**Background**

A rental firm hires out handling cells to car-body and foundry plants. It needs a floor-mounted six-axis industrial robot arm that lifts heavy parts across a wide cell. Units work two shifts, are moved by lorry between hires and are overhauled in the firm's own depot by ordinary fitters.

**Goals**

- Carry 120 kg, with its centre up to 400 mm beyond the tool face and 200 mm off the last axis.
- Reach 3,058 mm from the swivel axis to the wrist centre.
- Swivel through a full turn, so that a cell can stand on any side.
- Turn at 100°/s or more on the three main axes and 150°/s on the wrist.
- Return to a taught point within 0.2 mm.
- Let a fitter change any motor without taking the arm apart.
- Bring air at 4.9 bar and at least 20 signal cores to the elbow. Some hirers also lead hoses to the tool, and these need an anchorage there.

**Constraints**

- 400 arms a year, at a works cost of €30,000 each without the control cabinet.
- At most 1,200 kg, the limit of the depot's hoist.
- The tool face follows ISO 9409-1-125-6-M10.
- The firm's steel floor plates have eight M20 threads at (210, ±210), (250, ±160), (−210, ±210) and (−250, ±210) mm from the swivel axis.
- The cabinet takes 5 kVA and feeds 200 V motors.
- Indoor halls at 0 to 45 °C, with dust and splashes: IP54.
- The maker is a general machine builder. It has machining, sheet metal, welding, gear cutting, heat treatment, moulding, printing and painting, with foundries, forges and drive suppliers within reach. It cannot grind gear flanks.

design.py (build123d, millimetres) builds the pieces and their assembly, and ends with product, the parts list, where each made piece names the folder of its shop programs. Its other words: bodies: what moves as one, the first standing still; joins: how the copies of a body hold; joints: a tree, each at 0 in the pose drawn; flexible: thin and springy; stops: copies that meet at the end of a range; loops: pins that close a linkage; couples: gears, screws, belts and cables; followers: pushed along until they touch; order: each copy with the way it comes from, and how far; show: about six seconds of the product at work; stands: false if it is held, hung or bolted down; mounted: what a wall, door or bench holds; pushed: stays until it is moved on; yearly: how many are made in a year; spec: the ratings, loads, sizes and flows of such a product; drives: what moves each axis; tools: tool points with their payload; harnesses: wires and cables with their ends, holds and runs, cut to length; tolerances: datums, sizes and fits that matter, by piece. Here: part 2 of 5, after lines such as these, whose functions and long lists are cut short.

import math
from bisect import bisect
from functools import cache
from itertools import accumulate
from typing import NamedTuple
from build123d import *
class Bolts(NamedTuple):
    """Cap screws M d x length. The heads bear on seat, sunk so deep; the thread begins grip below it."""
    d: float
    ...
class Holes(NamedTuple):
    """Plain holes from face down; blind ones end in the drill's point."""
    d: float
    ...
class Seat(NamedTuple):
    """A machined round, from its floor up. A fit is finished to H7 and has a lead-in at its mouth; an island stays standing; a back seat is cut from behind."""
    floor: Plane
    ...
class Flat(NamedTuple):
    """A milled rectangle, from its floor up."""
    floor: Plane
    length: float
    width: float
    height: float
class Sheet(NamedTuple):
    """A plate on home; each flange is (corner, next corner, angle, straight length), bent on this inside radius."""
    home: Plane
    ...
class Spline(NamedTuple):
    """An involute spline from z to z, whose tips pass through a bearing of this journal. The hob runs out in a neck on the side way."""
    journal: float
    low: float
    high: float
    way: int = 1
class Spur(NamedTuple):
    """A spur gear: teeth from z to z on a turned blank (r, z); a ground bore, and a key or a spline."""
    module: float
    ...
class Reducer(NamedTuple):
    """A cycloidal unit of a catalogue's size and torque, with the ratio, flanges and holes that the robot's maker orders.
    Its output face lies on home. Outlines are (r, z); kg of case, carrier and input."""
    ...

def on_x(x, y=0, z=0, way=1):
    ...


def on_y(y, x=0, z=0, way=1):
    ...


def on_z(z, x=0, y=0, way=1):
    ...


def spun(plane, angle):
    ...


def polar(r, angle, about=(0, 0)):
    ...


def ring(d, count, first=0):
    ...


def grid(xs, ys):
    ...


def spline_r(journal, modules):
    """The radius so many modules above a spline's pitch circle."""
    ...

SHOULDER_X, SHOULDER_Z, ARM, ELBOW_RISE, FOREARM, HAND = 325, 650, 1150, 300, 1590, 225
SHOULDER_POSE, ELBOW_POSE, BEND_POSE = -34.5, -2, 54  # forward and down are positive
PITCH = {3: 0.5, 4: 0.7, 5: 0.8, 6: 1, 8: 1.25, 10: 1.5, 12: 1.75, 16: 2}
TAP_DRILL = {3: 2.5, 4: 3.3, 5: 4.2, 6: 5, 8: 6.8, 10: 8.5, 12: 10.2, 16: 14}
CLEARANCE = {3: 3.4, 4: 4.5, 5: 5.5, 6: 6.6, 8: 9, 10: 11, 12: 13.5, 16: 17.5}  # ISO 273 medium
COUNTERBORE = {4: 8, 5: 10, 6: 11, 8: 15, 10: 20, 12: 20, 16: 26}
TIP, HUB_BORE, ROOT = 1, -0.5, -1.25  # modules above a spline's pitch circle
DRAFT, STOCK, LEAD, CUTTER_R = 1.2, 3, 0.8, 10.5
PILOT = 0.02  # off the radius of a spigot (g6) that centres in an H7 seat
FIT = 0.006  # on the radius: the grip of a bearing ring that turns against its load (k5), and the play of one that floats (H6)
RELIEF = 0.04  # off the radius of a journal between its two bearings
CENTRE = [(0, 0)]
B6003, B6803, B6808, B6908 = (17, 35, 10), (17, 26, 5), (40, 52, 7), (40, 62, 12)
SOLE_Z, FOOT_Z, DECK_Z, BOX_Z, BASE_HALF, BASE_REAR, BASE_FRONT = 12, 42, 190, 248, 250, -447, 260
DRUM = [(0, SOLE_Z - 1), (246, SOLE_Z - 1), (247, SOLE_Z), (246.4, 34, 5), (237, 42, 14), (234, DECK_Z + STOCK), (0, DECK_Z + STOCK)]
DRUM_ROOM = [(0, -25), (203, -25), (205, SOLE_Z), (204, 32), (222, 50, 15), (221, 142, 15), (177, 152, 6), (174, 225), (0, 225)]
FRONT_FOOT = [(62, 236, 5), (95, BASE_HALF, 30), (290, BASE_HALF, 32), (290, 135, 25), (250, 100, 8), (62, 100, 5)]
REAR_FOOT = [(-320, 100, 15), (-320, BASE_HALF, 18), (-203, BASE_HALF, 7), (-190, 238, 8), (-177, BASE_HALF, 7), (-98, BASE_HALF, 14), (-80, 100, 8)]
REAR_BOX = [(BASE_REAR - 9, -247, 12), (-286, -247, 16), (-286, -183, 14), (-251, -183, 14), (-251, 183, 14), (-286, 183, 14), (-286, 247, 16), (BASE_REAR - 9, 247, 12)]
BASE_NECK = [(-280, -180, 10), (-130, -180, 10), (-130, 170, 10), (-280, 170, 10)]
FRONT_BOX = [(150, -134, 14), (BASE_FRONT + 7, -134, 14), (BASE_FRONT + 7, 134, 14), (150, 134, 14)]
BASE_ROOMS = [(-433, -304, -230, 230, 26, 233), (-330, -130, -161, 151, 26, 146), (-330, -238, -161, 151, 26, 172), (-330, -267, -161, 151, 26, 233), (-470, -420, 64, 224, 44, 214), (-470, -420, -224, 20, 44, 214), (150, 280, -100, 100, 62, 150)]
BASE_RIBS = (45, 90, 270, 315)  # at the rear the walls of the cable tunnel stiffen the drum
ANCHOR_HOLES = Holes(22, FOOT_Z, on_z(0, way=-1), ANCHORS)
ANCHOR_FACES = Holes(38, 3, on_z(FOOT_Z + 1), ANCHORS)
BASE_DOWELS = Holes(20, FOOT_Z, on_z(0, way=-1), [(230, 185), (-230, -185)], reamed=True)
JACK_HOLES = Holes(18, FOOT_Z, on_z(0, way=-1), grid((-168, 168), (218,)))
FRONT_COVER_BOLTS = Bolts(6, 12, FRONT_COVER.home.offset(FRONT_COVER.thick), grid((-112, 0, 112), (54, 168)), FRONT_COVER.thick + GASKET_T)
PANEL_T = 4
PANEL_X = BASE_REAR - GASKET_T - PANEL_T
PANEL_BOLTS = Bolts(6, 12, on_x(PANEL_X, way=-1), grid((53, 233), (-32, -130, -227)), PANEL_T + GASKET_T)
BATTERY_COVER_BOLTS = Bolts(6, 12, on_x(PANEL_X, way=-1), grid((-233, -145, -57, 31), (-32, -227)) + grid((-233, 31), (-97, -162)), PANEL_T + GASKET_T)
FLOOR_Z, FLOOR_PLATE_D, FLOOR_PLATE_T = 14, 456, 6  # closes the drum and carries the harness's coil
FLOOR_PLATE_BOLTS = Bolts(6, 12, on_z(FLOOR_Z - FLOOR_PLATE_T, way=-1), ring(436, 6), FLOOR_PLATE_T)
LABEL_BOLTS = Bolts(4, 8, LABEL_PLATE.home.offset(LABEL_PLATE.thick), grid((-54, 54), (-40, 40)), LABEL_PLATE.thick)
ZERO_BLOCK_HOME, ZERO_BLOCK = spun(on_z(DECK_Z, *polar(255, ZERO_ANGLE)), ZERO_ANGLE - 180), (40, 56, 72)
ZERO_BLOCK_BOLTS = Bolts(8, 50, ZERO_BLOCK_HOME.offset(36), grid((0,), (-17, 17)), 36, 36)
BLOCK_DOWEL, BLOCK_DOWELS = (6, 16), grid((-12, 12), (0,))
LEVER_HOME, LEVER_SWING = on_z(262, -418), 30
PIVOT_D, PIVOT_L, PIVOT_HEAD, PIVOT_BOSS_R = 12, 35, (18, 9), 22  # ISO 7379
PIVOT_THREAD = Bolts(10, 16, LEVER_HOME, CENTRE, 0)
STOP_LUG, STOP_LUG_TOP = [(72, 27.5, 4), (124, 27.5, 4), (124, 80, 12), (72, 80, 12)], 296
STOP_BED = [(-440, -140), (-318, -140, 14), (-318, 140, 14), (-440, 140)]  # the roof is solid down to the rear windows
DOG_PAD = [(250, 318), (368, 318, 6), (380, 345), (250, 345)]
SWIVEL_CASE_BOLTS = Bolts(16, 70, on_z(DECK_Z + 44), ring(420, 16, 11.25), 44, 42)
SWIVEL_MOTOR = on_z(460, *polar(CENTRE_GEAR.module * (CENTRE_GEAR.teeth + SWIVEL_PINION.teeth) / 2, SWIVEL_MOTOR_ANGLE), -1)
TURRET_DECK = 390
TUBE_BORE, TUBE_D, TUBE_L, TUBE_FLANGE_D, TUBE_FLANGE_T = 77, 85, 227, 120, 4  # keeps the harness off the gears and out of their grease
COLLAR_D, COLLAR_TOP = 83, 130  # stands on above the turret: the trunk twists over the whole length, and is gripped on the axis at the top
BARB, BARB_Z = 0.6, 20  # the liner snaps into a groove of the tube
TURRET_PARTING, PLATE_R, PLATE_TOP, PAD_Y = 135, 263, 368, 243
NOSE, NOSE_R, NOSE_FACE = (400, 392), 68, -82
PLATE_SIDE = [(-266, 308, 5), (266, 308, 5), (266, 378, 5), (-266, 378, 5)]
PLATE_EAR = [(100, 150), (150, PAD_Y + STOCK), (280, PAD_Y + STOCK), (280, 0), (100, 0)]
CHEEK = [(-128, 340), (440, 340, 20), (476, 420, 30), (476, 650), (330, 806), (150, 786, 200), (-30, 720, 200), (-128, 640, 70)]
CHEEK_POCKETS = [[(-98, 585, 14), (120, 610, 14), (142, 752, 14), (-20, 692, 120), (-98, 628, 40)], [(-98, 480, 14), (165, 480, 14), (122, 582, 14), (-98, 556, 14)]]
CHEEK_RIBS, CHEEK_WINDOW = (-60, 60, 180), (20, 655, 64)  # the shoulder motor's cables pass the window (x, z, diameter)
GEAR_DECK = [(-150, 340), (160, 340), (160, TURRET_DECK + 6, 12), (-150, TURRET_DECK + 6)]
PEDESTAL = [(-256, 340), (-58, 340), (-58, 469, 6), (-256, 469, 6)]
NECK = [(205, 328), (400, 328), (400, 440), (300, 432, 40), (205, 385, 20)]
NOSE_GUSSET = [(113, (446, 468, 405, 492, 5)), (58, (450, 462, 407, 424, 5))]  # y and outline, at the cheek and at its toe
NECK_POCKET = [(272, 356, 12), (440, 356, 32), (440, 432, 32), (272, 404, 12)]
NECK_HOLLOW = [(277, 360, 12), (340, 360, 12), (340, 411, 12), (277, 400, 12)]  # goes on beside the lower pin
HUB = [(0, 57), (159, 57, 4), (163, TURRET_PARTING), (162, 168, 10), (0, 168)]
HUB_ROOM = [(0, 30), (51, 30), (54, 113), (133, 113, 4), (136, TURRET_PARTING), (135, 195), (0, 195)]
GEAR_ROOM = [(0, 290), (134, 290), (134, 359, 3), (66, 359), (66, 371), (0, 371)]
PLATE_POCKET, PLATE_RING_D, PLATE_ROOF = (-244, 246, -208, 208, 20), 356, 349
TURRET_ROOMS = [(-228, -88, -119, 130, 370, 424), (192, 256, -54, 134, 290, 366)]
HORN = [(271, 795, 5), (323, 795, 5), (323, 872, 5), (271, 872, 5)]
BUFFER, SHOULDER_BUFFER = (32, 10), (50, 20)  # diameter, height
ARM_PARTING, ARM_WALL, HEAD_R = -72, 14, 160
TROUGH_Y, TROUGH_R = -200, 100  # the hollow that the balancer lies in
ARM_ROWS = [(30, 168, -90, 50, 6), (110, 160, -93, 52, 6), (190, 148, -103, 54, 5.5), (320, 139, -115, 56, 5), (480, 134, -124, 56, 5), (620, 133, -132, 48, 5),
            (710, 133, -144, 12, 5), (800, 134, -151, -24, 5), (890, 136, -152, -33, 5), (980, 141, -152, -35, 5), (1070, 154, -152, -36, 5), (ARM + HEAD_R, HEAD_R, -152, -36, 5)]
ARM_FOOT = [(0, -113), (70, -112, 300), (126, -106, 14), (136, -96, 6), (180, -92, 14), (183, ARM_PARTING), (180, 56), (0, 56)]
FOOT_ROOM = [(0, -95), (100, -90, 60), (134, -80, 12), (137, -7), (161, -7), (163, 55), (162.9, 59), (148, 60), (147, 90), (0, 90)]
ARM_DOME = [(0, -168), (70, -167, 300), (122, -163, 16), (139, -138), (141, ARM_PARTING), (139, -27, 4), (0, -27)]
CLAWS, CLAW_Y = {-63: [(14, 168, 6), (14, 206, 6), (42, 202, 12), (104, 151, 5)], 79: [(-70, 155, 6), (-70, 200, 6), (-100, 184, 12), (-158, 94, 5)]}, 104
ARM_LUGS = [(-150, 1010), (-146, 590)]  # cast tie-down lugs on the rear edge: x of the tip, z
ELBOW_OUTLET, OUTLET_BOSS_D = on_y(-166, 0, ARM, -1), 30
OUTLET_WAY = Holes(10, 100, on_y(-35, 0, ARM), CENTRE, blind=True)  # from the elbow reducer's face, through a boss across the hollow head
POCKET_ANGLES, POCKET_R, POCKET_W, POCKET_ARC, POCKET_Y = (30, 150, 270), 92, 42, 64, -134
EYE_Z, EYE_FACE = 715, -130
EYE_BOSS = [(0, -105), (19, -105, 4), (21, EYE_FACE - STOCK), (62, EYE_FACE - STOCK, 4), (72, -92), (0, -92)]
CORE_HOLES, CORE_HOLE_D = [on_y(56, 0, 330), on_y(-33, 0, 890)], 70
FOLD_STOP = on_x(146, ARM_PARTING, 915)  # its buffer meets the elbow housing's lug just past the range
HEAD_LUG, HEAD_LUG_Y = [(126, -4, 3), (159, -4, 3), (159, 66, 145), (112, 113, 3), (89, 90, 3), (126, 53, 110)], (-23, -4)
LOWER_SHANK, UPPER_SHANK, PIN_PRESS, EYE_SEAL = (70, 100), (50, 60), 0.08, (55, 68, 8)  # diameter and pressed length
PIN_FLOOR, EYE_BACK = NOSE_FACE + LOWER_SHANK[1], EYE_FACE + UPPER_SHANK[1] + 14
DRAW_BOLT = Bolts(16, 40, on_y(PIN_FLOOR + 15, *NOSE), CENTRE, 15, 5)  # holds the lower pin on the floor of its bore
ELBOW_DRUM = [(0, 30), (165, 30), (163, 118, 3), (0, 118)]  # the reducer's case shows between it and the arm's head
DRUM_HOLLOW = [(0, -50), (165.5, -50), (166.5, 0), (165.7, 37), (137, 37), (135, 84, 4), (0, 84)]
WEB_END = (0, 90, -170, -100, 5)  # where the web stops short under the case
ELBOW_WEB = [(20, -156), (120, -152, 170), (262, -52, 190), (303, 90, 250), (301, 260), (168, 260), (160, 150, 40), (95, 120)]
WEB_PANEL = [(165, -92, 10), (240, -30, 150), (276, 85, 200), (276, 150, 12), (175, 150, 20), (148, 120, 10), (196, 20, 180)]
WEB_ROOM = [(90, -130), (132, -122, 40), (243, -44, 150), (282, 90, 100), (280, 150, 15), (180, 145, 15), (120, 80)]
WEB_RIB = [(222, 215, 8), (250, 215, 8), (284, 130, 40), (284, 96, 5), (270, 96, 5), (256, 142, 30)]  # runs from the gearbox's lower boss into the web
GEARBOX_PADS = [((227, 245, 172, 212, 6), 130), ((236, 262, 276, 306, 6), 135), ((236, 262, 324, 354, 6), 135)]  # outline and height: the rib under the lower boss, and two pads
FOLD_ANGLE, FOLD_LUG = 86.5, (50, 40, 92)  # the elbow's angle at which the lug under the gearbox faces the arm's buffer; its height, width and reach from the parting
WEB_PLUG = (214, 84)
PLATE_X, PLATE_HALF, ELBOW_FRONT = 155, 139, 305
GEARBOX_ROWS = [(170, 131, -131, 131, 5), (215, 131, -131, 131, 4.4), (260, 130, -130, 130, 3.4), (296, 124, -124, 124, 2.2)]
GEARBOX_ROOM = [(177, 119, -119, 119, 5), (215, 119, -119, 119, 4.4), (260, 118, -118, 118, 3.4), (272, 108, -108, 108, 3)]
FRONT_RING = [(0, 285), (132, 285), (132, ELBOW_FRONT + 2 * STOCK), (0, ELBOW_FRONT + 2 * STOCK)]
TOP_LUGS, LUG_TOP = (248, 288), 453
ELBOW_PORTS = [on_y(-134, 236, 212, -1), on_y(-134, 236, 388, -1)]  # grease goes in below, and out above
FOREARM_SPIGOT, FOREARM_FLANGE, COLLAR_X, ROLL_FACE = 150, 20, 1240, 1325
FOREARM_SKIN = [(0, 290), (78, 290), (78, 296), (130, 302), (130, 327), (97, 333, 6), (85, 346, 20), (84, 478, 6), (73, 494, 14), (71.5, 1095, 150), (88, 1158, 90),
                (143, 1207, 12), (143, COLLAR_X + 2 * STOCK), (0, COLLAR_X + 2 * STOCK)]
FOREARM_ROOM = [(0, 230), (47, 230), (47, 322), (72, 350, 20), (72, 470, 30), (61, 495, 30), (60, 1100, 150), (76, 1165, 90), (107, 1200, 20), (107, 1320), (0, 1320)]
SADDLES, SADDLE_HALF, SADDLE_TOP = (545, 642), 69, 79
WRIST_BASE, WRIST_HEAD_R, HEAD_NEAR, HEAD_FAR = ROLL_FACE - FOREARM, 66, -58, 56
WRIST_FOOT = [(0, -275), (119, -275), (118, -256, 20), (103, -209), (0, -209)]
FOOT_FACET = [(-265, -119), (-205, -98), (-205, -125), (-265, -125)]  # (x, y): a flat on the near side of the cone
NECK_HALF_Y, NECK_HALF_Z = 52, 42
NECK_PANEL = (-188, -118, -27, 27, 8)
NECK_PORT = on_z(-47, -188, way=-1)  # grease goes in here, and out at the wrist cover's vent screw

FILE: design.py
# ---------------------------------------------------------------- axis 5 and the fork
BEND = Reducer("cycloidal reducer 100N with main bearings, ratio 61, 1000 N m", on_y(HEAD_NEAR), 61,
               [(62.1, -78.2), (7, -78.2), (7, -81), (80, -81), (80, -54), (105, -54), (105, -32), (79.98, -32), (79.98, -7), (79, -6), (73, -6), (73, -16), (65.1, -16), (65.1, -60), (62.1, -60)],
               [(20.1, -75), (44, -75), (44, -78), (62, -78), (62, -59.9), (65, -59.9), (65, 0), (34.98, 0), (34.98, 3.2), (34.2, 4), (20.1, 4), (20.1, -20), (26.1, -20), (26.1, -48), (20.1, -48)],
               [(spline_r(25, HUB_BORE), -27), (2.75, -27), (2.75, -34), (6, -34), (6, -78), (20, -78), (20, -47.9), (26, -47.9), (26, -20.1), (20, -20.1), (20, 4), (12.5, 4), (12.5, -6), (spline_r(25, HUB_BORE), -8)],
               (130, 146, 10, -16), (5.5, 6.5, 0.6))
BEND_WAYS = Holes(6, 79, on_z(4), ring(61, 3))  # grease passes from the mitres to the cover
BEND_INPUT_SPLINE = Spline(25, -27, -6)
BEND_CASE_BOLTS = Bolts(8, 35, on_y(-112, way=-1), ring(186, 16, 11.25), 22)
BEND_CARRIER_BOLTS = Bolts(10, 80, on_y(-124, way=-1), ring(100, 12, 15), 66, 12)
BEND_ACCESS = Holes(20, 3, spun(on_y(-139.1, way=-1), BEND_POSE), BEND_CARRIER_BOLTS.spots)
BEND_MITRE_BOLT = Bolts(5, 20, on_y(-92, way=-1), CENTRE, 8.5)
CROSS_X, FORK_NEAR, FORK_FAR, FORK_FRONT, FAR_CHEEK_R = 105, -140, 113, 150, 68
NEAR_CHEEK = [(0, FORK_NEAR - STOCK), (139, FORK_NEAR - STOCK), (139, -116, 6), (126, -104, 12), (122, -84, 20), (106, -62, 8), (0, -62)]
BRIDGE = [(0, 76), (18, 76), (88, 135), (90, 143, 6), (81, FORK_FRONT + 5), (0, FORK_FRONT + 5)]
BRIDGE_WEB = [(60, 0, 34), (116, -66, 20), (145, -60, 10), (149, 0), (145, 60, 10), (116, 66, 20)]
FORK_BOSS = on_z(86, 122, -72)
FORK_PORTS = [on_z(way * 84, 136, way=way) for way in (-1, 1)]
CROSS_BORE = [(18.1, -86), (17.5 + FIT, -85.4), (17.5 + FIT, -75.9), (15, -75.9), (15, -45), (17.5 + FIT, -45), (17.5 + FIT, -35.6), (18.1, -35)]  # the outer bearing floats
JOURNAL = [(25.2, -35), (26 - PILOT, -35.8), (26 - PILOT, -56), (39.2, -56), (40 - RELIEF, -58), (40 - RELIEF, -69), (40 + FIT, -69), (40 + FIT, -80), (42.5, -80), (42.5, -86),
           *CROSS_BORE]  # the bearing passes clear over the seal's track
JOURNAL_BOLTS = Bolts(6, 35, on_y(79), ring(65, 6, 30), 23, 7)
CROSS_CARTRIDGE = [(25.2, -35), (26 - PILOT, -35.8), (26 - PILOT, -78), (37.5, -78), (37.5, -83), (24, -83), (24, -86), *CROSS_BORE]
CROSS_CARTRIDGE_BOLTS = Bolts(5, 16, on_y(83, CROSS_X), ring(64, 4, 45), 5)
CROSS_BEARINGS, CHEEK_BEARING, CROSS_GEAR_Y = (35, 76), on_y(70), 86
CHEEK_SEAL, CHEEK_SEAL_HOME = (80, 100, 7), on_y(68, way=-1)
CROSS_SPACER = (17.1, 22, CROSS_BEARINGS[1] - CROSS_BEARINGS[0] - B6003[2])  # takes the end screw's pull past the balls
CROSS_GEAR = Spur(2.5, 42, (5, 19), [(spline_r(17, HUB_BORE), 0), (11.5, 0), (11.5, 5), (55, 5), (55, 19), (spline_r(17, HUB_BORE), 19)], spline=Spline(17, 0, 19))
END_WASHER = (5.3, 22, 1.5)
CROSS_GEAR_BOLT = Bolts(5, 12, on_y(106.5), CENTRE, 2)
GEAR_COVER_T = 4
GEAR_COVER_PLUGS = Bolts(8, 8, on_y(FORK_FAR + GEAR_COVER_T), [(-36, 0), (CROSS_X + 36, 0)], 0)  # fill and vent the cross gears' grease bath
GEAR_COVER_BOLTS = Bolts(5, 12, on_y(FORK_FAR + GEAR_COVER_T), [polar(62.5, angle + turn, (x, 0)) for x, turn in ((0, 180), (CROSS_X, 0)) for angle in (-100, -35, 35, 100)], GEAR_COVER_T)
COVER_HOME = spun(on_y(FORK_NEAR, way=-1), -5)
COVER_R, COVER_EAR = 140, (149, 190, 34)  # the ear: radius, angle, width
COVER = [(0, 18), (86, 18), (104, -9), (111.2, -9), (111.96, -8.2), (111.96, 0), (COVER_EAR[0], 0), (COVER_EAR[0], 10), (103, 10), (95, 23), (90, 25), (21, 25), (17, 30), (0, 30)]
COVER_GROOVE, COVER_RING = (109.6, -6.5, -2.5), (219, 3)
COVER_BOLTS = Bolts(6, 16, COVER_HOME.offset(5), ring(254, 6), 5, 5)
COVER_PLUG = Bolts(8, 8, COVER_HOME.offset(30), CENTRE, 0)

# ---------------------------------------------------------------- axis 6 and the tool flange
TWIST = Reducer("cycloidal reducer 50N with main bearings, ratio 47, 520 N m", on_x(205), 47,
                [(56.1, -61), (63, -61), (63.98, -60), (63.98, -55), (82, -55), (82, -7), (80, -5), (68, -5), (68, -13), (62.1, -13), (62.1, -45), (56.1, -45)],
                [(16.1, -60), (56, -60), (56, -44.9), (61.98, -44.9), (61.98, -1), (61, 0), (16.1, 0), (16.1, -18), (21.1, -18), (21.1, -40), (16.1, -40)],
                [(spline_r(20, HUB_BORE), -28), (spline_r(20, HUB_BORE), -47), (10, -49), (10, -59), (16, -59), (16, -39.9), (21, -39.9), (21, -18.1), (16, -18.1), (16, -8), (6, -8), (6, -21), (2.75, -21), (2.75, -28)],
                (124, 136, 8, -13), (2.9, 3.6, 0.3))
TWIST_INPUT_SPLINE = Spline(20, -49, -28)
TWIST_CASE_BOLTS = Bolts(6, 50, TWIST.home.offset(-17), ring(150, 12, 15), 38, 12)
TWIST_MITRE_BOLT = Bolts(5, 20, TWIST.home.offset(-21), CENTRE, 8.5)
FLANGE_FACE = on_x(HAND)
REGISTER_R, RECESS_R = 79.99, 40
TOOL_FLANGE = [(0, -20), (62, -20), (62, -23), (83.2, -23), (84, -22.2), (84, -8), (REGISTER_R, -8), (REGISTER_R, -0.8), (79.2, 0), (40.8, 0), (RECESS_R, -0.8), (RECESS_R, -8), (0, -8)]
FLANGE_BOLTS = Bolts(8, 25, FLANGE_FACE.offset(-9), ring(107, 12, 15), 11, 9)
FLANGE_HOLES = Bolts(10, 11, FLANGE_FACE, ring(125, 6), 0)
FLANGE_DOWELS = Holes(10, 8, FLANGE_FACE, ring(125, 2, 90), reamed=True, blind=True)
# Hose holders are screwed to the rim from the side, behind the register, and leave the whole face to the tool
HOSE_HOLES = [Bolts(8, 12, Plane(FLANGE_FACE.location * Rot(0, 0, angle) * on_x(82, 0, -15).location), CENTRE, 0) for angle in range(15, 360, 30)]
DOWEL = (10, 20)

# ---------------------------------------------------------------- zero holes: a pin gauge bridges the reamed holes on the two sides of a joint at its zero; axis 6 uses the flange's dowel hole
ZERO_HOLE, ZERO_FACE_D = (6, 8), 12
TURRET_ZERO, ELBOW_ZERO, FOREARM_ZERO = on_x(SHOULDER_X + 153, 80, SHOULDER_Z - 38), on_x(273, 30), on_z(-140, 1230, 19, -1)
ARM_ZEROS = [on_x(174, 40, -38), on_x(HEAD_R - 1, ARM_PARTING, ARM)]
WRIST_ZEROS, FORK_ZERO = [on_z(-114, -260, 19, -1), on_z(-64, 0, 40, -1)], on_z(1 - FAR_CHEEK_R, 0, 78, -1)

# ---------------------------------------------------------------- harness hardware
TRUNK_D, ARM_BUNDLE_D = 32, 48
CLAMP_T, CLAMP_W, CLAMP_PITCH, BRACKET_T = 2, 24, 62, 4
HEEL_Z = PLATE_TOP + 2 * BRACKET_T  # where a bend on the turret's plate ends
GUARD = Sheet(on_y(-273, way=-1), BRACKET_T, [(-38, HEEL_Z), (208, HEEL_Z), (244, 462, 8), (172, 512, 8), (128, 478, 8), (-4, 470, 8), (-38, 424, 8)], [(0, 1, -90, 61)])
GUARD_BOLTS = Bolts(8, 16, on_z(PLATE_TOP + BRACKET_T), [(-10, -226), (100, -222)], BRACKET_T)
GUARD_CLAMPS = [on_y(-273, 22, 422), spun(on_y(-273, 192, 470), -70)]
HOOD = Sheet(on_y(-152, way=-1), BRACKET_T, [(-55, HEEL_Z), (170, HEEL_Z), (170, 470, 10), (112, 557), (-55, 640)], [(0, 1, 90, 26), (3, 4, -90, 166)])
HOOD_BOLTS = Bolts(6, 12, on_z(PLATE_TOP + BRACKET_T), grid((-35, 28, 91), (-173,)), BRACKET_T)
HOOD_SPARES = Bolts(6, 8, HOOD.home.offset(BRACKET_T), [(-22, 528), (92, 506)], 0)  # fixing points for a dress pack
CABLE_BRACKET = Sheet(Plane.XY, BRACKET_T, [(-48, 2 * BRACKET_T), (48, 2 * BRACKET_T), (48, 106, 10), (-48, 106, 10)], [(0, 1, -90, 34)])
BRACKET_HOME = Plane((-125, 36, FLOOR_Z), x_dir=(0, -1, 0), z_dir=(-1, 0, 0))
BRACKET_BOLTS = Bolts(6, 10, Plane(BRACKET_HOME.location * on_y(BRACKET_T, 0, -24).location), grid((-30, 30), (0,)), BRACKET_T)
TRUNK_CLAMP = Plane(BRACKET_HOME.location * Pos(36, 66, BRACKET_T))
# The gland's halves close round the laid trunk, which is blocked with sealant there. They grip it and shut the guard tube against water and dust
GLAND_HOME, GLAND_DEPTH, GLAND_PLATE, GLAND_BEAD = on_z(TURRET_DECK + COLLAR_TOP), 26, 4, (-15, -11)
GLAND_GROOVE = (TUBE_BORE + 2 * BARB, *[COLLAR_TOP + z for z in GLAND_BEAD])
STRAP_FACE = on_x(-248, -100, 415, -1)
STRAP = Sheet(on_z(435), 5, [(-345, -85), (-345, -115), (-293, -115, 5), (-276, -132), (-261, -132), (-261, -68), (-276, -68), (-293, -85, 5)], [(0, 1, -90, 65), (4, 5, -90, 28)], 8)
STRAP_BOLTS = Bolts(6, 12, STRAP_FACE.offset(STRAP.thick), grid((-22, 22), (5,)), STRAP.thick)
STRAP_CLAMP = spun(on_z(440, -303, -100), -90)
POSTS, POST_FACE, POST_D, SUPPORT_Y = [(-26, 836), (22, 836), (-58, 650)], -152, 22, -256
SUPPORT = Sheet(on_y(SUPPORT_Y, way=-1), BRACKET_T, [(-48, 250, 5), (46, 250), (46, 852), (-48, 852, 5), (-48, 700, 14), (-70, 662, 8), (-70, 638, 8), (-48, 600, 14)], [(1, 2, -90, 20)])
SUPPORT_BOLTS = Bolts(8, 120, on_y(SUPPORT_Y - BRACKET_T, way=-1), POSTS, POST_FACE - SUPPORT_Y + BRACKET_T)
SUPPORT_CLAMPS = [spun(on_y(SUPPORT_Y - BRACKET_T, 0, z, -1), 90) for z in (335, 785)]
BRACKET_ANGLE, BRACKET_OFF, BRACKET_PAD_R = 122, -25, 176  # it stands on a pad of the elbow's drum
ELBOW_BRACKET_HOME = Plane(Rot(0, 90 - BRACKET_ANGLE, 0) * on_x(BRACKET_OFF).location)  # u along the elbow's axis, v away from it
BRACKET_NOTCH = [(-104, 206, 6), (-90, 226, 8), (-54, 226, 8), (-40, 206, 6)]  # clears the arm's upper tie-down lug when the elbow is at its stop
ELBOW_BRACKET = Sheet(ELBOW_BRACKET_HOME, 5, [(-8, BRACKET_PAD_R + 13), (96, BRACKET_PAD_R + 13), (96, 206, 6), (165, 206, 8), (165, 262, 20), (90, 315, 30), (-165, 315, 60),
                                              (-276, 205, 20), (-276, 135, 10), (-180, 135, 10), (-180, 206, 10), *BRACKET_NOTCH, (-8, 206, 6)], [(0, 1, 90, 32)], 8)
ELBOW_BRACKET_BOLTS = Bolts(8, 16, Plane(ELBOW_BRACKET_HOME.location * on_y(BRACKET_PAD_R + ELBOW_BRACKET.thick, 44, 30).location), grid((-36, 0, 36), (0,)), ELBOW_BRACKET.thick)
ELBOW_CLAMPS = [Plane(ELBOW_BRACKET_HOME.location * Pos(u, v, ELBOW_BRACKET.thick) * Rot(0, 0, angle)) for u, v, angle in ((-226, 180, 58), (-50, 268, 0))]

# ---------------------------------------------------------------- connectors, encoder board and battery
MAIN_SOCKET, MAIN_SOCKET_CUT, MAIN_SOCKET_FLANGE = on_x(PANEL_X, 120, 112, -1), (35, 112), (43, 140)  # bulkhead housing of size 24 B
MAIN_SOCKET_BOLTS = Bolts(4, 8, MAIN_SOCKET.offset(4), grid((-16, 16), (-65, 65)), 4)
# its six places, as pin diameter and spots: four 40 A pins for each main motor, a double module of twenty 16 A pins for the wrist motors and four brakes,
# and twenty-five 4 A pins for two brakes and the encoders; earth is on the frame
POWER_MODULE, HALF_MODULE, SIGNAL_MODULE = (4, grid((-10.5, -3.5, 3.5, 10.5), (0,))), (2.5, grid(range(-12, 13, 6), (-3.5, 3.5))), (1, grid(range(-10, 11, 5), (-5, -2.5, 0, 2.5, 5)))
MODULES, MODULE_W = [POWER_MODULE] * 3 + [HALF_MODULE] * 2 + [SIGNAL_MODULE], 14.7
USER_FLANGE, USER_HOLES = 44.5, grid((-17.45, 17.45), (-17.45, 17.45))  # MIL-DTL-5015 shell 24
BLANK = Sheet(Plane.XY, 2, [(-22, -22, 4), (22, -22, 4), (22, 22, 4), (-22, 22, 4)])  # over the places for optional sockets
BLANK_HOMES = [on_x(PANEL_X, 72, 178, -1), on_x(PANEL_X, 204, 192, -1)]
BLANK_BOLTS = [Bolts(4, 6, home.offset(BLANK.thick), grid((-16, 16), (-16, 16)), BLANK.thick) for home in BLANK_HOMES]
USER_SOCKETS = [on_x(PANEL_X, 190, 125, -1), Plane(ELBOW_BRACKET_HOME.location * Pos(132, 232, 0) * Rot(180, 0, 0))]
USER_SOCKET_BOLTS = [Bolts(4, 8, home.offset(4), USER_HOLES, 4) for home in USER_SOCKETS]
AIR_PORTS = [on_x(PANEL_X, 162, 190, -1), Plane(ELBOW_BRACKET_HOME.location * Pos(104, 278, 0) * Rot(180, 0, 0))]
USER_SOCKET_D, BACKSHELL, STANDOFF_D = 35, 52, 4.2
HOSE, UNION_D, UNION_L, UNION_FLATS = (12, 8), 22, 22, 27  # a push-in bulkhead for 12 mm hose is M22 x 1
AIR_ELBOW_D, AIR_BRANCH = 21, on_x(0, 0, -36, -1)  # plugs into the upper union
EARTH_FACE = on_x(-420, 196, 72, -1)  # bare, on a lug of the base casting
EARTH_BOLT, EARTH_WASHER = Bolts(6, 10, EARTH_FACE.offset(1.6), CENTRE, 1.6), (6.4, 11, 0.7)
BOARD, STANDOFF_L = (150, 70, 1.6), 10
BOARD_HOME = on_x(PANEL_X + STANDOFF_L, -105, 160)
BOARD_BOLTS = Bolts(3, 6, BOARD_HOME.offset(BOARD[2]), grid((-70, 0, 70), (-30, 30)), BOARD[2])
BATTERY_HOME, BATTERY = on_x(PANEL_X + PANEL_T, -150, 78), (58, 36, 19)
BATTERY_BOLTS = Bolts(4, 6, BATTERY_HOME.offset(2), grid((-36, 36), (0,)), 2)


# ================================================================ modelling helpers
def outline(corners, plane=Plane.XY):
    """A sketch through corners (u, v) or (u, v, radius)."""
    sense = sum(a[0] * b[1] - a[1] * b[0] for a, b in zip(corners, corners[1:] + corners[:1]))
    with BuildSketch(plane) as sketch:
        Polygon(*[corner[:2] for corner in corners[::1 if sense > 0 else -1]], align=None)
        for radius in sorted({corner[2] for corner in corners if corner[2:]}):
            fillet([v for v in sketch.vertices() if any(c[2:] == (radius,) and math.dist(c[:2], (v.X, v.Y)) < 1e-4 for c in corners)], radius)
    return sketch.sketch


def oblong(u0, u1, v0, v1, *radius):
    return [(u0, v0, *radius), (u1, v0, *radius), (u1, v1, *radius), (u0, v1, *radius)]


def turned(profile, plane=Plane.XY, mode=Mode.ADD):
    """Revolves (r, z) corners about the plane's normal."""
    revolve(outline(profile, Plane(plane.origin, plane.x_dir, -plane.y_dir)), Axis(plane.origin, plane.z_dir), mode=mode)


def prism(corners, plane, z0, z1, mode=Mode.ADD):
    extrude(outline(corners, plane.offset(z0)), z1 - z0, dir=plane.z_dir, mode=mode)


def disc(d, plane, z0, z1, mode=Mode.ADD, spots=CENTRE):
    with Locations(*[plane.location * Pos(u, v, (z0 + z1) / 2) for u, v in spots]):
        Cylinder(d / 2, abs(z1 - z0), mode=mode)


def drafted(corners, parting, below, above, edge=0, draft=DRAFT):
    """An outline drawn both ways from the parting, with draft and rounded end edges."""
    with BuildPart() as block:
        for way, height in ((-1, below), (1, above)):
            if height:
                side = Plane(parting.origin, parting.x_dir, parting.z_dir * way)
                extrude(outline([(u, way * v, *r) for u, v, *r in corners], side), height, taper=draft)
                if 0 < edge < height - 1:
                    fillet(block.faces().sort_by(Axis(parting.origin, parting.z_dir * way))[-1].edges(), edge)
    return block.part


def drawn_round(profile, home, parting):
    """A round along x whose end faces have draft from the parting."""
    with BuildPart() as body:
        turned(profile, home)
        add(drafted(oblong(min(c[1] for c in profile) + 0.1, max(c[1] for c in profile) - 0.1, -500, 500), parting, 150, 150), mode=Mode.INTERSECT)
    return body.part


def section(x, half, low, high, n, mid, slope):
    """A casting's outline across x: two full curves (n = 2 is an ellipse) that lean in from the parting at mid."""
    edges = []
    for rise in (high - mid, low - mid):
        lean = min(slope * abs(rise), 0.6 * half)
        turns = [k * math.pi / 400 for k in range(401)]
        ups = [abs(math.sin(t)) ** (2 / n) if 0 < k < 400 else 0 for k, t in enumerate(turns)]
        fine = [Vector(x, (half - lean * up) * math.copysign(abs(math.cos(t)) ** (2 / n), math.cos(t)), mid + rise * up) for t, up in zip(turns, ups)]
        run = [0, *accumulate((b - a).length for a, b in zip(fine, fine[1:]))]
        spots = [(bisect(run, s := run[-1] * k / 12) - 1, s) for k in range(1, 12)]
        points = [fine[0], *(fine[i] + (fine[i + 1] - fine[i]) * ((s - run[i]) / (run[i + 1] - run[i])) for i, s in spots), fine[-1]]
        ways = [Vector(0, -lean, way * rise).normalized() * (run[-1] / 12) for way in (1, -1)]
        edges.append(Edge.make_spline(points, ways, parameters=list(range(13)), scale=False))
    return Wire(edges)


def evened(rows, count):
    """Rows at even steps, on curves that pass through the given ones without overshoot."""
    steps = [math.hypot(b[0] - a[0], max(abs(v - u) for u, v in zip(a[1:4], b[1:4]))) for a, b in zip(rows, rows[1:])]
    rates = [[(v - u) / h for u, v in zip(a, b)] for a, b, h in zip(rows, rows[1:], steps)]
    slopes = [rates[0], *([2 * p * q / (p + q) if p * q > 0 else 0 for p, q in zip(a, b)] for a, b in zip(rates, rates[1:])), rates[-1]]
    out = []
    for i in range(count):
        s, k = i * sum(steps) / (count - 1), 0
        while k < len(steps) - 1 and s > steps[k]:
            s, k = s - steps[k], k + 1
        t, h = s / steps[k], steps[k]
        out.append([(1 + 2 * t) * (1 - t) ** 2 * a + t * (1 - t) ** 2 * h * p + t * t * (3 - 2 * t) * b + t * t * (t - 1) * h * q
                    for a, b, p, q in zip(rows[k], rows[k + 1], slopes[k], slopes[k + 1])])
    return out


def barrel_end(row, mid):
    """Rows that close a link in a half round of its own width."""
    x, half, low, high, n = row
    fulls = [(f, 1 - 1.3 * (1 - f) ** 4) for f in (1, 0.99, 0.97, 0.93, 0.87, 0.8, 0.7, 0.6, 0.5, 0.4, 0.3, 0.2, 0.12)]
    return [(x - half * (1 - math.sqrt(1 - f * f)), half * f, mid + (low - mid) * g, mid + (high - mid) * g, n) for f, g in fulls]


def flowing(rows, mid, plane, count):
    """A smooth solid along the plane's x through rows (x, half width, low, high, fullness)."""
    rows = evened(rows, count)
    pairs = [(rows[max(k - 1, 0)], rows[min(k + 1, count - 1)]) for k in range(count)]
    steep = [min(math.hypot(1, (b[1] - a[1]) / (b[0] - a[0])), 4) for a, b in pairs]
    return Solid.make_loft([plane * section(*row, mid, math.tan(math.radians(1.5)) * s) for row, s in zip(rows, steep)])


def within(plane, home):
    """A plane of the link, as the piece on home sees it."""
    return Plane(home.location.inverse() * plane.location)


def places(bolts, home=Plane.XY):
    return [within(bolts.seat, home).location * Pos(u, v, 0) for u, v in bolts.spots]


def point_of(d):
    """Length of a 140 degree drill point."""
    return d / 2 * math.tan(math.radians(20))


def thread_depth(bolts):
    return bolts.length + 2 * PITCH[bolts.d]


def drill_depth(bolts):
    return thread_depth(bolts) + 2 * PITCH[bolts.d]


def clearance_outline(bolts):
    """A clearance hole with its counterbore."""
    r, top = CLEARANCE[bolts.d] / 2, COUNTERBORE[bolts.d] / 2
    return [(0, -bolts.grip), (r, -bolts.grip), *([(r, 0), (top, 0), (top, bolts.sunk), (0, bolts.sunk)] if bolts.sunk else [(r, 0), (0, 0)])]


def thread_outline(bolts):
    """A tapped hole: the thread at its major diameter, then the tap drill and its point."""
    r, core, end, floor = bolts.d / 2, TAP_DRILL[bolts.d] / 2, -thread_depth(bolts), -drill_depth(bolts)
    return [(0, floor - point_of(2 * core)), (core, floor), (core, end), (r, end), (r, -bolts.grip), (0, -bolts.grip)]


def cut_outline(cut):
    r = cut.d / 2
    if isinstance(cut, Holes):
        return [(0, -cut.depth - cut.blind * point_of(cut.d)), (r, -cut.depth), (r, 0), (0, 0)]
    mouth = [(r, cut.height - LEAD), (r + LEAD, cut.height)] if cut.fit else [(r, cut.height)]
    return [(cut.island / 2, 0), (r, 0), *mouth, (cut.island / 2, cut.height)]


def cutters(profile, face, spots=CENTRE):
    with BuildPart() as tool:
        turned(profile)
    return [tool.solid().moved(face.location * Pos(u, v, 0)) for u, v in spots]


def machine(cuts=(), cleared=(), tapped=(), home=Plane.XY):
    """Takes flats, seats, plain holes, clearance holes and threads from the part in hand."""
    tools = []
    for cut in cuts:
        if isinstance(cut, Flat):
            with BuildPart(mode=Mode.PRIVATE) as flat:
                prism(oblong(-cut.length / 2, cut.length / 2, -cut.width / 2, cut.width / 2, CUTTER_R), cut.floor, 0, cut.height)
            tools.append(flat.solid())
        else:
            tools += cutters(cut_outline(cut), cut.floor) if isinstance(cut, Seat) else cutters(cut_outline(cut), cut.face, cut.spots)
    for patterns, hole in ((cleared, clearance_outline), (tapped, thread_outline)):
        tools += [tool for bolts in patterns for tool in cutters(hole(bolts), bolts.seat, bolts.spots)]
    with Locations(home.location.inverse()):
        add(tools, mode=Mode.SUBTRACT)


def clear(bolts, home=Plane.XY):
    machine(cleared=[bolts], home=home)


def tap(bolts, home=Plane.XY):
    machine(tapped=[bolts], home=home)


def threads(home, *patterns):
    """The tapped holes of a piece on home."""
    return [{"male": False, "d": b.d, "pitch": PITCH[b.d], "from": (at * Pos(0, 0, -b.grip)).position, "to": (at * Pos(0, 0, -thread_depth(b))).position}
            for b in patterns for at in places(b, home)]


# ================================================================ castings: skin and room as cast, then the machining
@cache
def base_skin():
    with BuildPart() as skin:
        turned(DRUM)
        for foot in (FRONT_FOOT, REAR_FOOT):
            for side in (1, -1):
                add(drafted([(x, side * y, r) for x, y, r in foot], on_z(SOLE_Z), SOLE_Z + STOCK, FOOT_Z - SOLE_Z, 3))
        add(drafted(REAR_BOX, on_z(SOLE_Z), 0, BOX_Z - SOLE_Z, 6))
        prism(oblong(-300, 300, 0, 300), on_x(BASE_REAR - STOCK), -20, 0, Mode.SUBTRACT)
        add(drafted(BASE_NECK, on_z(SOLE_Z), 0, DECK_Z + STOCK - SOLE_Z))
        add(drafted(FRONT_BOX, on_z(SOLE_Z), 0, DECK_Z - 4 - SOLE_Z, 8))
        roof = LEVER_HOME.offset(BOX_Z - 8 - LEVER_HOME.origin.Z)
        turned([(0, -20), (PIVOT_BOSS_R + 1, -20), (PIVOT_BOSS_R, STOCK), (0, STOCK)], LEVER_HOME)
        for side in (1, -1):
            add(drafted([(u, side * v, r) for u, v, r in STOP_LUG], spun(roof, side * LEVER_SWING), 0, STOP_LUG_TOP - roof.origin.Z, 2))
    return skin.part


@cache
def base_room():
    with BuildPart() as room:
        turned(DRUM_ROOM)
        for angle in BASE_RIBS:
            prism(oblong(180, 240, -7, 7, 5), spun(Plane.XY, angle), 22, 160, Mode.SUBTRACT)
        for x0, x1, y0, y1, z0, z1 in BASE_ROOMS:
            prism(oblong(y0, y1, z0, z1, 14), on_x(0), x0, x1)
        prism(STOP_BED, Plane.XY, BASE_ROOMS[4][5], BOX_Z, Mode.SUBTRACT)
        prism(oblong(-11, 40, -11, 11, 6), EARTH_FACE, -22, 2, Mode.SUBTRACT)
    return room.part


def from_parting(corners, near, far, edge=0):
    """A turret outline drawn from the parting to y = near and y = far."""
    return drafted(corners, on_y(TURRET_PARTING, way=-1), far - TURRET_PARTING, TURRET_PARTING - near, edge)


@cache
def turret_skin():
    with BuildPart() as skin:
        disc(2 * PLATE_R, Plane.XY, 300, 390)
        for sx, sy in grid((1, -1), (1, -1)):
            prism([(sx * x, sy * y) for x, y in PLATE_EAR], Plane.XY, 300, 390)
        add(from_parting(PLATE_SIDE, -PLATE_R - 5, PLATE_R + 5), mode=Mode.INTERSECT)
        add(from_parting(CHEEK, 112, 160, 8))
        for pocket in CHEEK_POCKETS:
            add(drafted(pocket, on_y(110, way=-1), 24, 0, 5, 8), mode=Mode.SUBTRACT)
        x, z, d = CHEEK_WINDOW
        turned([(0, 120), (d / 2 + 1, 120), (d / 2, TURRET_PARTING), (d / 2 + 3, 170), (0, 170)], on_y(0, x, z), Mode.SUBTRACT)
        add(from_parting(GEAR_DECK, -146, 150, 6))
        add(from_parting(PEDESTAL, -139, 150))
        add(from_parting(NECK, NOSE_FACE + 8, 152, 8))
        turned([(0, NOSE_FACE - STOCK), (NOSE_R - 1, NOSE_FACE - STOCK), (NOSE_R + 4, TURRET_PARTING), (NOSE_R + 3, 164, 10), (0, 164)], on_y(0, *NOSE))
        loft([outline(oblong(*sizes), on_y(y, way=-1)) for y, sizes in NOSE_GUSSET], ruled=True)
        for x in CHEEK_RIBS:
            loft([outline(oblong(x - half, x + half, 360, top, 4), on_y(y, way=-1)) for y, half, top in ((150, 12, 600 if x < 150 else 520), (236, 9, 380))], ruled=True)
        add(from_parting(HORN, 62, 155))
        add(from_parting(DOG_PAD, -56, 150))
        turned(HUB, on_y(0, SHOULDER_X, SHOULDER_Z))
    return skin.part


@cache
def turret_room():
    with BuildPart() as room:
        prism(oblong(*PLATE_POCKET), Plane.XY, 290, PLATE_ROOF)
        disc(PLATE_RING_D, Plane.XY, 290, PLATE_ROOF, Mode.SUBTRACT)
        disc(116, SWIVEL_MOTOR, 0, 170, Mode.SUBTRACT)
        turned(GEAR_ROOM)
        for x0, x1, y0, y1, z0, z1 in TURRET_ROOMS:
            prism(oblong(x0, x1, y0, y1, 14), Plane.XY, z0, z1)
        turned(HUB_ROOM, on_y(0, SHOULDER_X, SHOULDER_Z))
        add(from_parting(NECK_POCKET, DRAW_BOLT.seat.origin.Y + STOCK, 200, 6))
        add(from_parting(NECK_HOLLOW, -45, 150, 6))
        turned([(0, NOSE_FACE - 70), (LOWER_SHANK[0] / 2 - 6, NOSE_FACE - 70), (LOWER_SHANK[0] / 2 - STOCK, PIN_FLOOR - STOCK, 4), (0, PIN_FLOOR - STOCK)], on_y(0, *NOSE))
        turned([(0, 12), (45, 12), (45, 133, 2), (0, 133)], SWIVEL_MOTOR)
    return room.part


ARM_AXES = Plane((0, 0, 0), x_dir=(0, 0, 1), z_dir=(0, 1, 0))


def trough(r):
    turned([(0, 0), (r, 0), (r, EYE_Z + r, r - 10), (0, EYE_Z + r)], on_z(0, 0, TROUGH_Y), Mode.SUBTRACT)

@cache
def arm_skin():
    parting = on_y(ARM_PARTING, way=-1)
    with BuildPart() as skin:
        add(flowing(ARM_ROWS[:-1] + barrel_end(ARM_ROWS[-1], ARM_PARTING), ARM_PARTING, ARM_AXES, 48))
        trough(TROUGH_R)
        disc(340, on_y(0), -120, 70, Mode.SUBTRACT)
        turned(ARM_FOOT, on_y(0))
        for angle, claw in CLAWS.items():
            add(drafted(claw, spun(parting, angle), CLAW_Y - ARM_PARTING, 6))
        for x, z in ARM_LUGS:
            add(drafted(oblong(x - 10, x + 20, z - 10, z + 10, 5), parting, 12, 12, 3))
        turned(ARM_DOME, on_y(0, 0, ARM))
        add(drafted(HEAD_LUG, on_y(ARM_PARTING, 0, ARM, -1), HEAD_LUG_Y[1] + STOCK - ARM_PARTING, 0))
        turned(EYE_BOSS, on_y(0, 0, EYE_Z))
        for x, z in POSTS:
            turned([(0, POST_FACE - STOCK), (13, POST_FACE - STOCK), (16, -95), (0, -95)], on_y(0, x, z))
        stop = FOLD_STOP.origin
        add(drafted(oblong(stop.X - 25, stop.X + STOCK, stop.Z - 20, stop.Z + 20, 5), parting, 20, 20))
    return skin.part


@cache
def arm_room():
    rows = [(z, half - ARM_WALL, near + ARM_WALL, far - ARM_WALL, n) for z, half, near, far, n in ARM_ROWS[1:]]
    with BuildPart() as room:
        add(flowing(rows[:-1] + barrel_end((ARM + HEAD_R - ARM_WALL, *rows[-1][1:]), ARM_PARTING), ARM_PARTING, ARM_AXES, 36))
        trough(TROUGH_R + ARM_WALL)
        disc(356, on_y(0), -120, 70, Mode.SUBTRACT)
        disc(34, on_y(POST_FACE, way=-1), -26, 0, Mode.SUBTRACT, POSTS[:2])
        turned(FOOT_ROOM, on_y(0))
        for angle in POCKET_ANGLES:
            extrude(pocket_outline(angle, POCKET_W + 4, -160), 130, dir=(0, 1, 0), mode=Mode.SUBTRACT)
        disc(246, on_y(0, 0, ARM), -160, POCKET_Y + 12, Mode.SUBTRACT)
        disc(OUTLET_BOSS_D, OUTLET_WAY.face, -OUTLET_WAY.depth, 0, Mode.SUBTRACT)
        disc(92, on_y(0, 0, EYE_Z), EYE_FACE, EYE_BACK, Mode.SUBTRACT)
        for hole in CORE_HOLES:
            disc(CORE_HOLE_D - 2 * STOCK, hole, -35, 30)
    return room.part


def pocket_outline(angle, width, y):
    with BuildSketch(on_y(y, 0, ARM, -1)) as sketch:
        with BuildLine(mode=Mode.PRIVATE):
            arc = CenterArc((0, 0), POCKET_R, angle - POCKET_ARC / 2, POCKET_ARC)
        SlotArc(arc, width)
    return sketch.sketch


GEARBOX_AXES = Plane((0, 0, ELBOW_RISE), x_dir=(1, 0, 0), z_dir=(0, 1, 0))


@cache
def elbow_skin():
    with BuildPart() as skin:
        add(drafted(ELBOW_WEB, Plane.XZ, 112, 20, 12))
        add(drafted(WEB_PANEL, on_y(-21, way=-1), 10, 0, 0, 25), mode=Mode.SUBTRACT)
        turned(ELBOW_DRUM, on_y(0))
        turned([(0, -22), (42, -22, 3), (45, 0), (43, 116, 3), (0, 116)], on_y(0, *WEB_PLUG))
        add(flowing(GEARBOX_ROWS, 0, GEARBOX_AXES, 8))
        add(motor_plate())
        add(drafted(WEB_RIB, Plane.XZ, 0, 26, 3))
        for pad, height in GEARBOX_PADS:
            add(drafted(oblong(*pad), Plane.XZ, 0, height, 2))
        (height, width, reach), face, middle = FOLD_LUG, FOLD_STOP.origin.X + BUFFER[1], FOLD_STOP.origin.Z - ARM
        add(drafted(oblong(face, face + height, middle - width / 2, middle + width / 2, 3), spun(Plane.XZ, FOLD_ANGLE), 0, reach))
        add(drawn_round(FRONT_RING, on_x(0, 0, ELBOW_RISE), Plane.XZ))
        for x in TOP_LUGS:
            add(drafted(oblong(x - 12, x + 12, 395, LUG_TOP + STOCK, 5), Plane.XZ, 74, 74, 3))
        add(drafted(oblong(150, BRACKET_PAD_R + 5, -22, 16, 4), spun(Plane.XZ, BRACKET_ANGLE), 100, 12))
        for port in ELBOW_PORTS:
            turned([(0, STOCK), (13, STOCK), (17, -40), (0, -40)], port)
    return skin.part


def motor_plate():
    with BuildPart() as plate:
        add(drafted(oblong(PLATE_X - 4.8, PLATE_X + 27, ELBOW_RISE - PLATE_HALF, ELBOW_RISE + PLATE_HALF, 5), Plane.XZ, PLATE_HALF, PLATE_HALF))
        prism(oblong(-PLATE_HALF + 2, PLATE_HALF - 2, -PLATE_HALF - 1, PLATE_HALF + 1, 22), on_x(PLATE_X, 0, ELBOW_RISE), -10, 40, Mode.INTERSECT)
    return plate.part


@cache
def elbow_room():
    with BuildPart() as room:
        add(flowing(GEARBOX_ROOM, 0, GEARBOX_AXES, 8))
        disc(FOREARM_SPIGOT - 2 * STOCK, on_x(0, 0, ELBOW_RISE), 260, ELBOW_FRONT + 50)
        prism(WEB_ROOM, Plane.XZ, -98, -4)
        disc(352, on_y(0), 0, 100, Mode.SUBTRACT)
        turned(DRUM_HOLLOW, on_y(0))
        add(drafted(oblong(*WEB_END), Plane.XZ, 37, 50))
        disc(CORE_HOLE_D - 2 * STOCK, on_y(0, *WEB_PLUG), -50, 145)
    return room.part


@cache
def forearm_skin():
    with BuildPart() as skin:
        add(drawn_round(FOREARM_SKIN, on_x(0), Plane.XY))
        for x in SADDLES:
            add(drafted(oblong(x - 11, x + 11, -SADDLE_HALF, SADDLE_HALF, 9), Plane.XY, SADDLE_TOP + STOCK, SADDLE_TOP + STOCK))
    return skin.part


@cache
def forearm_room():
    with BuildPart() as room:
        turned(FOREARM_ROOM, on_x(0))
    return room.part


@cache
def wrist_skin():
    with BuildPart() as skin:
        add(drafted(oblong(-222, -20, -NECK_HALF_Z, NECK_HALF_Z, 10), Plane.XZ, NECK_HALF_Y, NECK_HALF_Y, 6))
        for way in (1, -1):
            add(drafted(oblong(*NECK_PANEL), on_y(way * (NECK_HALF_Y + 1), way=way), 9, 0, 0, 20), mode=Mode.SUBTRACT)
        port = NECK_PORT.origin
        add(drafted(oblong(port.X - 17, port.X + 17, port.Z - STOCK, 0, 3), Plane.XZ, 17, 17))
        add(drawn_round(WRIST_FOOT, on_x(0), Plane.XZ))
        prism(FOOT_FACET, Plane.XY, -60, 60, Mode.SUBTRACT)
        turned([(0, HEAD_NEAR - STOCK), (WRIST_HEAD_R - 1.5, HEAD_NEAR - STOCK), (WRIST_HEAD_R, 0), (WRIST_HEAD_R - 1.5, HEAD_FAR + STOCK), (0, HEAD_FAR + STOCK)], on_y(0))
    return skin.part


@cache
def wrist_room():
    with BuildPart() as room:
        turned([(0, -330), (52, -330), (52, -238), (33, -238), (33, -214), (35.8, -210), (35.8, -12), (26, 0), (0, 0)], on_x(0))
        turned([(0, -95), (31, -95), (32, -48), (37, -43), (37, -14), (28, -4), (28, 30), (23, 35), (22, 92), (0, 92)], on_y(0))
    return room.part


@cache
def fork_skin():
    with BuildPart() as skin:
        turned(NEAR_CHEEK, on_y(0))
        with BuildPart() as far_cheek:
            extrude(cheek_outline(on_y(60)), FORK_FAR + STOCK - 60)
            fillet(far_cheek.faces().sort_by(Axis.Y)[0].edges(), 9)
        with BuildPart():
            prism(BRIDGE_WEB, Plane.XZ, -80, 100)
            add(drafted(oblong(0, 200, -98, 75), Plane.XY, 90, 90), mode=Mode.INTERSECT)
        add(drawn_round(BRIDGE, on_x(0), Plane.XY))
        turned([(0, STOCK), (11, STOCK), (14, -36), (0, -36)], FORK_BOSS)
    return skin.part


def cheek_outline(plane):
    with BuildSketch(plane) as sketch:
        with Locations((CROSS_X / 2, 0)):
            SlotCenterToCenter(CROSS_X, 2 * FAR_CHEEK_R)
    return sketch.sketch


@cache
def fork_room():
    with BuildPart() as room:
        turned([(0, -150), (109, -150), (109, -93, 3), (77, -93), (77, -55), (44, -55), (44, 95), (0, 95)], on_y(0))
        disc(108, on_y(0), 91, 125, spots=[(0, 0), (CROSS_X, 0)])
        turned([(0, -29), (27, -29, 10), (27, 36), (23, 40), (23, 95), (0, 95)], on_y(0, CROSS_X))
        turned([(0, CROSS_X + 4), (28, CROSS_X + 14), (28, 165), (0, 165)], on_x(0))
    return room.part


def shifted(bolts, x, y, z):
    return bolts._replace(seat=Plane(Pos(x, y, z) * bolts.seat.location))


def nipple_thread(port):
    return Bolts(8, 5.5, port, CENTRE, 0)


def plug_thread(port):
    return Bolts(8, 8, port, CENTRE, 0)


def port_threads(ports):
    return [nipple_thread(ports[0]), plug_thread(ports[1])]


def grease_way(port, depth, face=24):
    """The spot face and the passage of a grease nipple or plug."""
    return [Holes(face, 8, port.offset(8), CENTRE), Holes(TAP_DRILL[8], depth, port, CENTRE, blind=True)]


def buffer_thread(face):
    return Bolts(8, 10, face, CENTRE, 0)


def zero_hole(face):
    """The spot face and the reamed hole for one pin of the zeroing gauge."""
    return [Holes(ZERO_FACE_D, 6, face.offset(6), CENTRE), Holes(*ZERO_HOLE, face, CENTRE, reamed=True, blind=True)]


def dowel_holes(dowel, face, spots=CENTRE, above=False):
    """Holes for half of a dowel's length, in the piece below or above the face."""
    return Holes(dowel[0], dowel[1] / 2 + 2, Plane(face.location * Rot(180 * above, 0, 0)), spots, reamed=True, blind=True)


BASE_WORK = dict(
    cuts=[Flat(on_z(0, -15, 0, -1), 640, 530, 5), Seat(on_z(FLOOR_Z, way=-1), FLOOR_PLATE_D + 2, FLOOR_Z),
          Flat(on_z(DECK_Z), 494, 494, 5), Seat(on_z(140), 360, DECK_Z - 140, True),
          Flat(on_x(BASE_REAR, 0, 130, -1), 520, 270, 4), Flat(on_x(BASE_FRONT, 0, 121), 290, 156, 9), ANCHOR_FACES, ANCHOR_HOLES, BASE_DOWELS, JACK_HOLES, Holes(32, 4, EARTH_FACE.offset(4), CENTRE),
          Seat(LEVER_HOME, 2 * PIVOT_BOSS_R + 8, 4), dowel_holes(BLOCK_DOWEL, ZERO_BLOCK_HOME, BLOCK_DOWELS)],
    tapped=[SWIVEL_CASE_BOLTS, ZERO_BLOCK_BOLTS, FRONT_COVER_BOLTS, PANEL_BOLTS, BATTERY_COVER_BOLTS, FLOOR_PLATE_BOLTS, EARTH_BOLT, PIVOT_THREAD, LABEL_BOLTS])
